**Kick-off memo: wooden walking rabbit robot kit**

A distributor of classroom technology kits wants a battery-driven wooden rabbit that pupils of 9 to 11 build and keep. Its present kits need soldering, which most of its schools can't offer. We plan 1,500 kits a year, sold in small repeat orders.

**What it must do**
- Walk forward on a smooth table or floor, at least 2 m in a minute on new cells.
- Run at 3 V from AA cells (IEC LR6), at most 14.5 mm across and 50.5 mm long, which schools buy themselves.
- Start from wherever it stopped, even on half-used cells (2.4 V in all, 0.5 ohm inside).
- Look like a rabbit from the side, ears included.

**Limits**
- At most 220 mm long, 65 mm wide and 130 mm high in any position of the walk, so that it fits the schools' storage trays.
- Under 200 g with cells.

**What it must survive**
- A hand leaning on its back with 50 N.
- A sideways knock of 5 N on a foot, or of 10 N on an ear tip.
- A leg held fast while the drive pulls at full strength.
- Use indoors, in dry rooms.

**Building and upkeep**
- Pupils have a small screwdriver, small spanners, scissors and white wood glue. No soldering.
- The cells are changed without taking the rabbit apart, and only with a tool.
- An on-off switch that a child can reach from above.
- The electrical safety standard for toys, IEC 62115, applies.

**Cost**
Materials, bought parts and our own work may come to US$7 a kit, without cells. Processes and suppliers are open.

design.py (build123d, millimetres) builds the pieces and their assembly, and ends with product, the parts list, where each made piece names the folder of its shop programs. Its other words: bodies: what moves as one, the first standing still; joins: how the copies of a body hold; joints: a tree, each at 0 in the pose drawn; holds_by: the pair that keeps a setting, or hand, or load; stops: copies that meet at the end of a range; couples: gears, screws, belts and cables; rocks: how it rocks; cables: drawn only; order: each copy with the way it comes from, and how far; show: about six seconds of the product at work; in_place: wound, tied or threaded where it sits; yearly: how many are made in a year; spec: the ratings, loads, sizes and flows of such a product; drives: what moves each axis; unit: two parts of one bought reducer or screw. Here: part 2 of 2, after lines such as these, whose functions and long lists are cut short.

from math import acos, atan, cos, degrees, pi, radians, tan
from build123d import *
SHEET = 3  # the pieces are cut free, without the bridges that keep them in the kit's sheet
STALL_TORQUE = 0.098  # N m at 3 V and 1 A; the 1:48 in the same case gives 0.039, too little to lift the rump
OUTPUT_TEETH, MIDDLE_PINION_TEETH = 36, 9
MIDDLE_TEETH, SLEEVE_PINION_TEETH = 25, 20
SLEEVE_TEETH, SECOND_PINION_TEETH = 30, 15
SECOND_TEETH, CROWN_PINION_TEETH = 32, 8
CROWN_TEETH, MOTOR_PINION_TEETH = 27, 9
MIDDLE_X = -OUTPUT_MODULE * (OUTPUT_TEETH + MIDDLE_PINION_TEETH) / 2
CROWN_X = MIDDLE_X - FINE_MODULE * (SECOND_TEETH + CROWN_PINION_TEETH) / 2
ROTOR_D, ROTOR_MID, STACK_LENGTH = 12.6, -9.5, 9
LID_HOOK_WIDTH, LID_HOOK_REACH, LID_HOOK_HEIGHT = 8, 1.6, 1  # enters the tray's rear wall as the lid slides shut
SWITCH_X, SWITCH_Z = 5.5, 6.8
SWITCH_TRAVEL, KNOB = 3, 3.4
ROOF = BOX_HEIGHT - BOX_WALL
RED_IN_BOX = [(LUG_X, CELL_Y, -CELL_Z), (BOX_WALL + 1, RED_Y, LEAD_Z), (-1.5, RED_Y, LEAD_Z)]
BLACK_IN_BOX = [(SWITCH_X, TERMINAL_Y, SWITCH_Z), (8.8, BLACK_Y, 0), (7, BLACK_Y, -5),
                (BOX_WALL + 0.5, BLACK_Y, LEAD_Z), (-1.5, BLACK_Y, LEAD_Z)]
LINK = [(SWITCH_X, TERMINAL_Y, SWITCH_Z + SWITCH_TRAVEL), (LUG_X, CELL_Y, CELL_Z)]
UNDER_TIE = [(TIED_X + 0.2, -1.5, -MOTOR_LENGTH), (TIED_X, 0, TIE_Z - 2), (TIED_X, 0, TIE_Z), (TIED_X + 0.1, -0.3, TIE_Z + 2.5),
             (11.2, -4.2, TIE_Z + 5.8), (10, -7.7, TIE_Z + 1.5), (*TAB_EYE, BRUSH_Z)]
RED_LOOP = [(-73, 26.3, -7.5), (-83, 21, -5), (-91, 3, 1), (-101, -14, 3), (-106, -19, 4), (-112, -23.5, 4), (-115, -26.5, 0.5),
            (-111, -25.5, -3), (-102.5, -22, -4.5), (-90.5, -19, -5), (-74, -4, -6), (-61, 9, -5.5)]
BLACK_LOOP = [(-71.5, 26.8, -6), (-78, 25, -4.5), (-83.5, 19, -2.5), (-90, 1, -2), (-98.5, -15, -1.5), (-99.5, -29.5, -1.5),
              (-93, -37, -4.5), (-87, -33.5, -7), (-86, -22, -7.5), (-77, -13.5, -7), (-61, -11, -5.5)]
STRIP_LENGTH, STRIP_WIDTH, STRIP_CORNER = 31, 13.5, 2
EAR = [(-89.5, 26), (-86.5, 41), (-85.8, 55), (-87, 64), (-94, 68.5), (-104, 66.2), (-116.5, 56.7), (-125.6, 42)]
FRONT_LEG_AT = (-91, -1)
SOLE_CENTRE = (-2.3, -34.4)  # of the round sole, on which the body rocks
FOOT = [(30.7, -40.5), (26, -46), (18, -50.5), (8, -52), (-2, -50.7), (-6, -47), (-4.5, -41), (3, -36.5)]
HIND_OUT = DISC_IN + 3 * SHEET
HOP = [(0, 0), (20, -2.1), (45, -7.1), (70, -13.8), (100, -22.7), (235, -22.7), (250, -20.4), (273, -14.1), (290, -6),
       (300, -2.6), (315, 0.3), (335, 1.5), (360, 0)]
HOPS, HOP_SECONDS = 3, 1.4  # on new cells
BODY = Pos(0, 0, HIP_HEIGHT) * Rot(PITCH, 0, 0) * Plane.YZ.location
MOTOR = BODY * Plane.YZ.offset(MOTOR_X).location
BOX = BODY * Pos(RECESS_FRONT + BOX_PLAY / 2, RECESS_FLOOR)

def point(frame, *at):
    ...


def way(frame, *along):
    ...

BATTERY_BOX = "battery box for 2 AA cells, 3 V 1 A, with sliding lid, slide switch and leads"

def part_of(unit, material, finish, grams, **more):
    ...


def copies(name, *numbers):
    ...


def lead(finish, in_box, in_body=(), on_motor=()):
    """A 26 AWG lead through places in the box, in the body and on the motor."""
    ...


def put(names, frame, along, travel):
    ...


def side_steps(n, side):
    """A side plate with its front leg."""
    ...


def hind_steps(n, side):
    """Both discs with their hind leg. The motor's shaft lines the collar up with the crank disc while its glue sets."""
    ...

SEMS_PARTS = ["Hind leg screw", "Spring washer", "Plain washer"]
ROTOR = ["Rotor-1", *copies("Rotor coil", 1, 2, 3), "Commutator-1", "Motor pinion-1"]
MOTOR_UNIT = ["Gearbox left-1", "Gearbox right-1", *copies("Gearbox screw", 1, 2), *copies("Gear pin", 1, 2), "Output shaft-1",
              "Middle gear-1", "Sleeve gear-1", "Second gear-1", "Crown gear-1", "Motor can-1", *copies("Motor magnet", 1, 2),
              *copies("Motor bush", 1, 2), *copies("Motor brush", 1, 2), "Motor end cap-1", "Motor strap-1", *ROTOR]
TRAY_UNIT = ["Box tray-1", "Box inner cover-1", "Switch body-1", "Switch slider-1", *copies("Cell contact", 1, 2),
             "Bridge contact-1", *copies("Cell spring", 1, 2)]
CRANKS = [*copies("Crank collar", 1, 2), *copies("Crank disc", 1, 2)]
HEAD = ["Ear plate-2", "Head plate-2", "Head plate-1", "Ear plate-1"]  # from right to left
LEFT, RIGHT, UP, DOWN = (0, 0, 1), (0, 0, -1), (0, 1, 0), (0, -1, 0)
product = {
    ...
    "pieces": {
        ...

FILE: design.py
        "Bridge contact": part_of(BATTERY_BOX, "steel", "nickel", 0.6),
        "Cell spring": part_of(BATTERY_BOX, "spring steel", "nickel", 0.1, flexible=True),
        "Cell": {"bought": "CELL AA", "grams": 23},
    },
    "bodies": {
        "body": ["Side plate-1"],
        "hind legs": ["Output shaft-1", *CRANKS, *copies("Spacer disc", 1, 2), *copies("Hind leg", 1, 2), *copies("Shaft screw", 1, 2),
                      *[copy for name in ("Disc screw", *SEMS_PARTS, "Hind leg nut") for copy in copies(name, 1, 2, 3, 4)]],
        "middle gear": ["Middle gear-1"],
        "sleeve gear": ["Sleeve gear-1"],
        "second gear": ["Second gear-1"],
        "crown gear": ["Crown gear-1"],
        "rotor": ROTOR,
        "slider": ["Switch slider-1"],
    },
    "joins": [
        *[[cross, plate, "press"] for cross in ("Cross strip-1", "Cross strip-2", "Neck plate-1") for plate in copies("Side plate", 1, 2)],
        *[[sheet, other, "glue"] for sheet, other in zip(HEAD, HEAD[1:])],
        *[[sheet, "Neck plate-1", "glue"] for sheet in HEAD],
        # A hand push fit: the flats carry the torque, and the shaft screw holds the leg on
        *[[crank, "Output shaft-1", "press"] for crank in CRANKS],
        *[[f"Crank collar-{n}", f"Crank disc-{n}", "glue"] for n in (1, 2)],
        # The pads' own adhesive, on smooth ABS. They hold the box with about 20 N against a straight pull, and peel when it is rolled sideways.
        # For new cells the whole box comes out on its leads, and is unscrewed and opened in the hand, lid up.
        *[["Hook pad-1", half, "glue"] for half in ("Gearbox left-1", "Gearbox right-1")],
        ["Loop pad-1", "Box lid-1", "glue"],
        ["Cable tie-1", "Motor strap-1", "tie"],
    ],
    "joints": [
        {"name": "hip", "type": "hinge", "on": "body", "moves": "hind legs", "at": point(BODY, 0, 0, 0), "axis": way(BODY, *LEFT)},
        {"name": "middle gear", "type": "hinge", "on": "body", "moves": "middle gear", "at": point(BODY, MIDDLE_X, 0, 0), "axis": way(BODY, *LEFT)},
        {"name": "sleeve gear", "type": "hinge", "on": "body", "moves": "sleeve gear", "at": point(BODY, 0, 0, 0), "axis": way(BODY, *LEFT)},
        {"name": "second gear", "type": "hinge", "on": "body", "moves": "second gear", "at": point(BODY, MIDDLE_X, 0, 0), "axis": way(BODY, *LEFT)},
        {"name": "crown gear", "type": "hinge", "on": "body", "moves": "crown gear", "at": point(BODY, CROWN_X, 0, 0), "axis": way(BODY, *LEFT)},
        {"name": "rotor", "type": "hinge", "on": "body", "moves": "rotor", "at": point(MOTOR, 0, 0, ROTOR_MID), "axis": way(MOTOR, 0, 0, 1)},
        {"name": "switch", "type": "slide", "on": "body", "moves": "slider", "at": point(BOX, SWITCH_X, ROOF, SWITCH_Z), "axis": way(BOX, *LEFT),
         "range": [0, SWITCH_TRAVEL], "holds_by": ["Switch slider-1", "Switch body-1"]},
    ],
    "stops": [{"joint": "switch", "at": at, "between": ["Switch slider-1", "Box tray-1"]} for at in (0, SWITCH_TRAVEL)],
    "couples": [  # inside the bought gear motor, whose tooth counts are a guess that gives its 1:120
        {"follows": "middle gear", "drive": "hip", "ratio": -OUTPUT_TEETH / MIDDLE_PINION_TEETH, "between": ["Middle gear-1", "Output shaft-1"], "unit": True},
        {"follows": "sleeve gear", "drive": "middle gear", "ratio": -MIDDLE_TEETH / SLEEVE_PINION_TEETH, "between": ["Sleeve gear-1", "Middle gear-1"], "unit": True},
        {"follows": "second gear", "drive": "sleeve gear", "ratio": -SLEEVE_TEETH / SECOND_PINION_TEETH, "between": ["Second gear-1", "Sleeve gear-1"], "unit": True},
        {"follows": "crown gear", "drive": "second gear", "ratio": -SECOND_TEETH / CROWN_PINION_TEETH, "between": ["Crown gear-1", "Second gear-1"], "unit": True},
        {"follows": "rotor", "drive": "crown gear", "ratio": -CROWN_TEETH / MOTOR_PINION_TEETH, "between": ["Motor pinion-1", "Crown gear-1"], "unit": True},
    ],
    # Unloaded, 6,000 rpm at 3 V through 3 x 4 x 2 x 1.25 x 4 = 120 gives 50 rpm. Rated is half of stall, where the motor gives most power.
    # A hop asks 0.05 N m for a moment as the rump lifts, and 0.02 as its root mean square; it goes about 90 mm.
    "drives": [{"joint": "hip", "by": ["Motor can-1", "Rotor-1"], "rated": STALL_TORQUE / 2, "peak": STALL_TORQUE, "speed": 300}],
    # One rail: 3 V from two AA cells in series, 0.15 A unloaded and 1 A at stall.
    # The motor has no driver: the red lead feeds its upper tab from the plus contact, the black lead returns
    # from its lower tab to the slide switch, and a link joins the switch to the minus contact. The switch is the stop.
    # There is no fuse: the cells are alkaline, and the leads bear the stall current.
    "cables": [
        lead("red plastic", RED_IN_BOX, RED_LOOP, UNDER_TIE),
        lead("black plastic", BLACK_IN_BOX, BLACK_LOOP, [(-x, y, z) for x, y, z in UNDER_TIE]),
        lead("black plastic", LINK),
    ],
    # The leads are twisted through the motor's tabs, and the direction is tried before the tie goes on; the box lies beside the work until the last step.
    # Later, the upper tab is reached through the recess with the box lifted out, and the lower one from the belly.
    # The nuts of motor and front legs are locked with a drop of glue; the hind legs' have their spring washers.
    "order": [
        *side_steps(2, -1),
        {"group": "motor", "steps": [{"put": MOTOR_UNIT}, {"put": ["Cable tie-1"], "in_place": "tied"}]},
        put(["@motor"], BODY, LEFT, 30),
        {"group": "left side", "steps": side_steps(1, 1)},
        put(["@left side"], BODY, LEFT, 20),
        put(copies("Motor screw", 1, 2), BODY, RIGHT, 35),
        put(copies("Motor nut", 1, 2), BODY, LEFT, 10),
        {"put": ["Cross strip-1"], "path": [way(BODY, STRIP_WIDTH + 1, 0, 0), way(BODY, 0, 20, 0)]},
        {"put": ["Cross strip-2"], "path": [way(BODY, -STRIP_WIDTH - 1, 0, 0), way(BODY, 0, 20, 0)]},
        put(["Neck plate-1"], BODY, UP, 40),
        {"group": "head", "steps": [{"put": HEAD[:1]}, *[put([sheet], BODY, LEFT, 10) for sheet in HEAD[1:]]]},
        put(["@head"], BODY, UP, 45),
        {"group": "left hind leg", "steps": hind_steps(1, 1)},
        put(["@left hind leg"], BODY, LEFT, 15),
        put(["Shaft screw-1"], BODY, LEFT, 20),
        {"group": "right hind leg", "steps": hind_steps(2, -1)},
        put(["@right hind leg"], BODY, RIGHT, 15),
        put(["Shaft screw-2"], BODY, RIGHT, 20),
        {"group": "battery box", "steps": [
            {"put": TRAY_UNIT},
            put(copies("Cell", 1, 2), BOX, DOWN, 20),
            {"put": ["Box lid-1"], "path": [way(BOX, -LID_HOOK_REACH - 0.5, 0, 0), way(BOX, 0, -15, 0)]},
            put(["Lid screw-1"], BOX, DOWN, 12)]},
        put(["Hook pad-1", "Loop pad-1"], BODY, UP, 25),
        put(["@battery box"], BODY, UP, 25),
    ],
    # The rabbit is no free rocker: its hind legs raise and lower the rump, and so pitch the body on its round front soles
    "rocks": {"axis": way(BODY, *LEFT), "centre": point(BODY * Pos(FRONT_LEG_AT), *SOLE_CENTRE, 0),
              "range": [min(rock for _, rock in HOP), max(rock for _, rock in HOP)]},
    "show": [
        {"move": {"switch": SWITCH_TRAVEL}, "seconds": 0.6},
        *[{"move": {"hip": 360 * hop + turn, "rock": rock}, "seconds": HOP_SECONDS * (turn - before) / 360, "steady": True}
          for hop in range(HOPS) for (before, _), (turn, rock) in zip(HOP, HOP[1:])],
        {"move": {"switch": 0}, "seconds": 0.6},
    ],
    "spec": {"grams": 155, "size": [55, 179, 114], "volts": 3,
             "loads": [{"joint": "hip", "newton_metres": STALL_TORQUE},
                       {"on": "Box tray-1", "newtons": 50, "way": [0, 0, -1]},  # a hand leans on its back
                       {"on": "Hind leg-1", "newtons": 5, "way": [-1, 0, 0], "at": point(BODY, *FOOT[3], HIND_OUT)},  # a knock on a foot
                       {"on": "Ear plate-1", "newtons": 10, "way": [-1, 0, 0], "at": point(BODY, *EAR[4], 2 * SHEET)}]},  # a knock on an ear
}
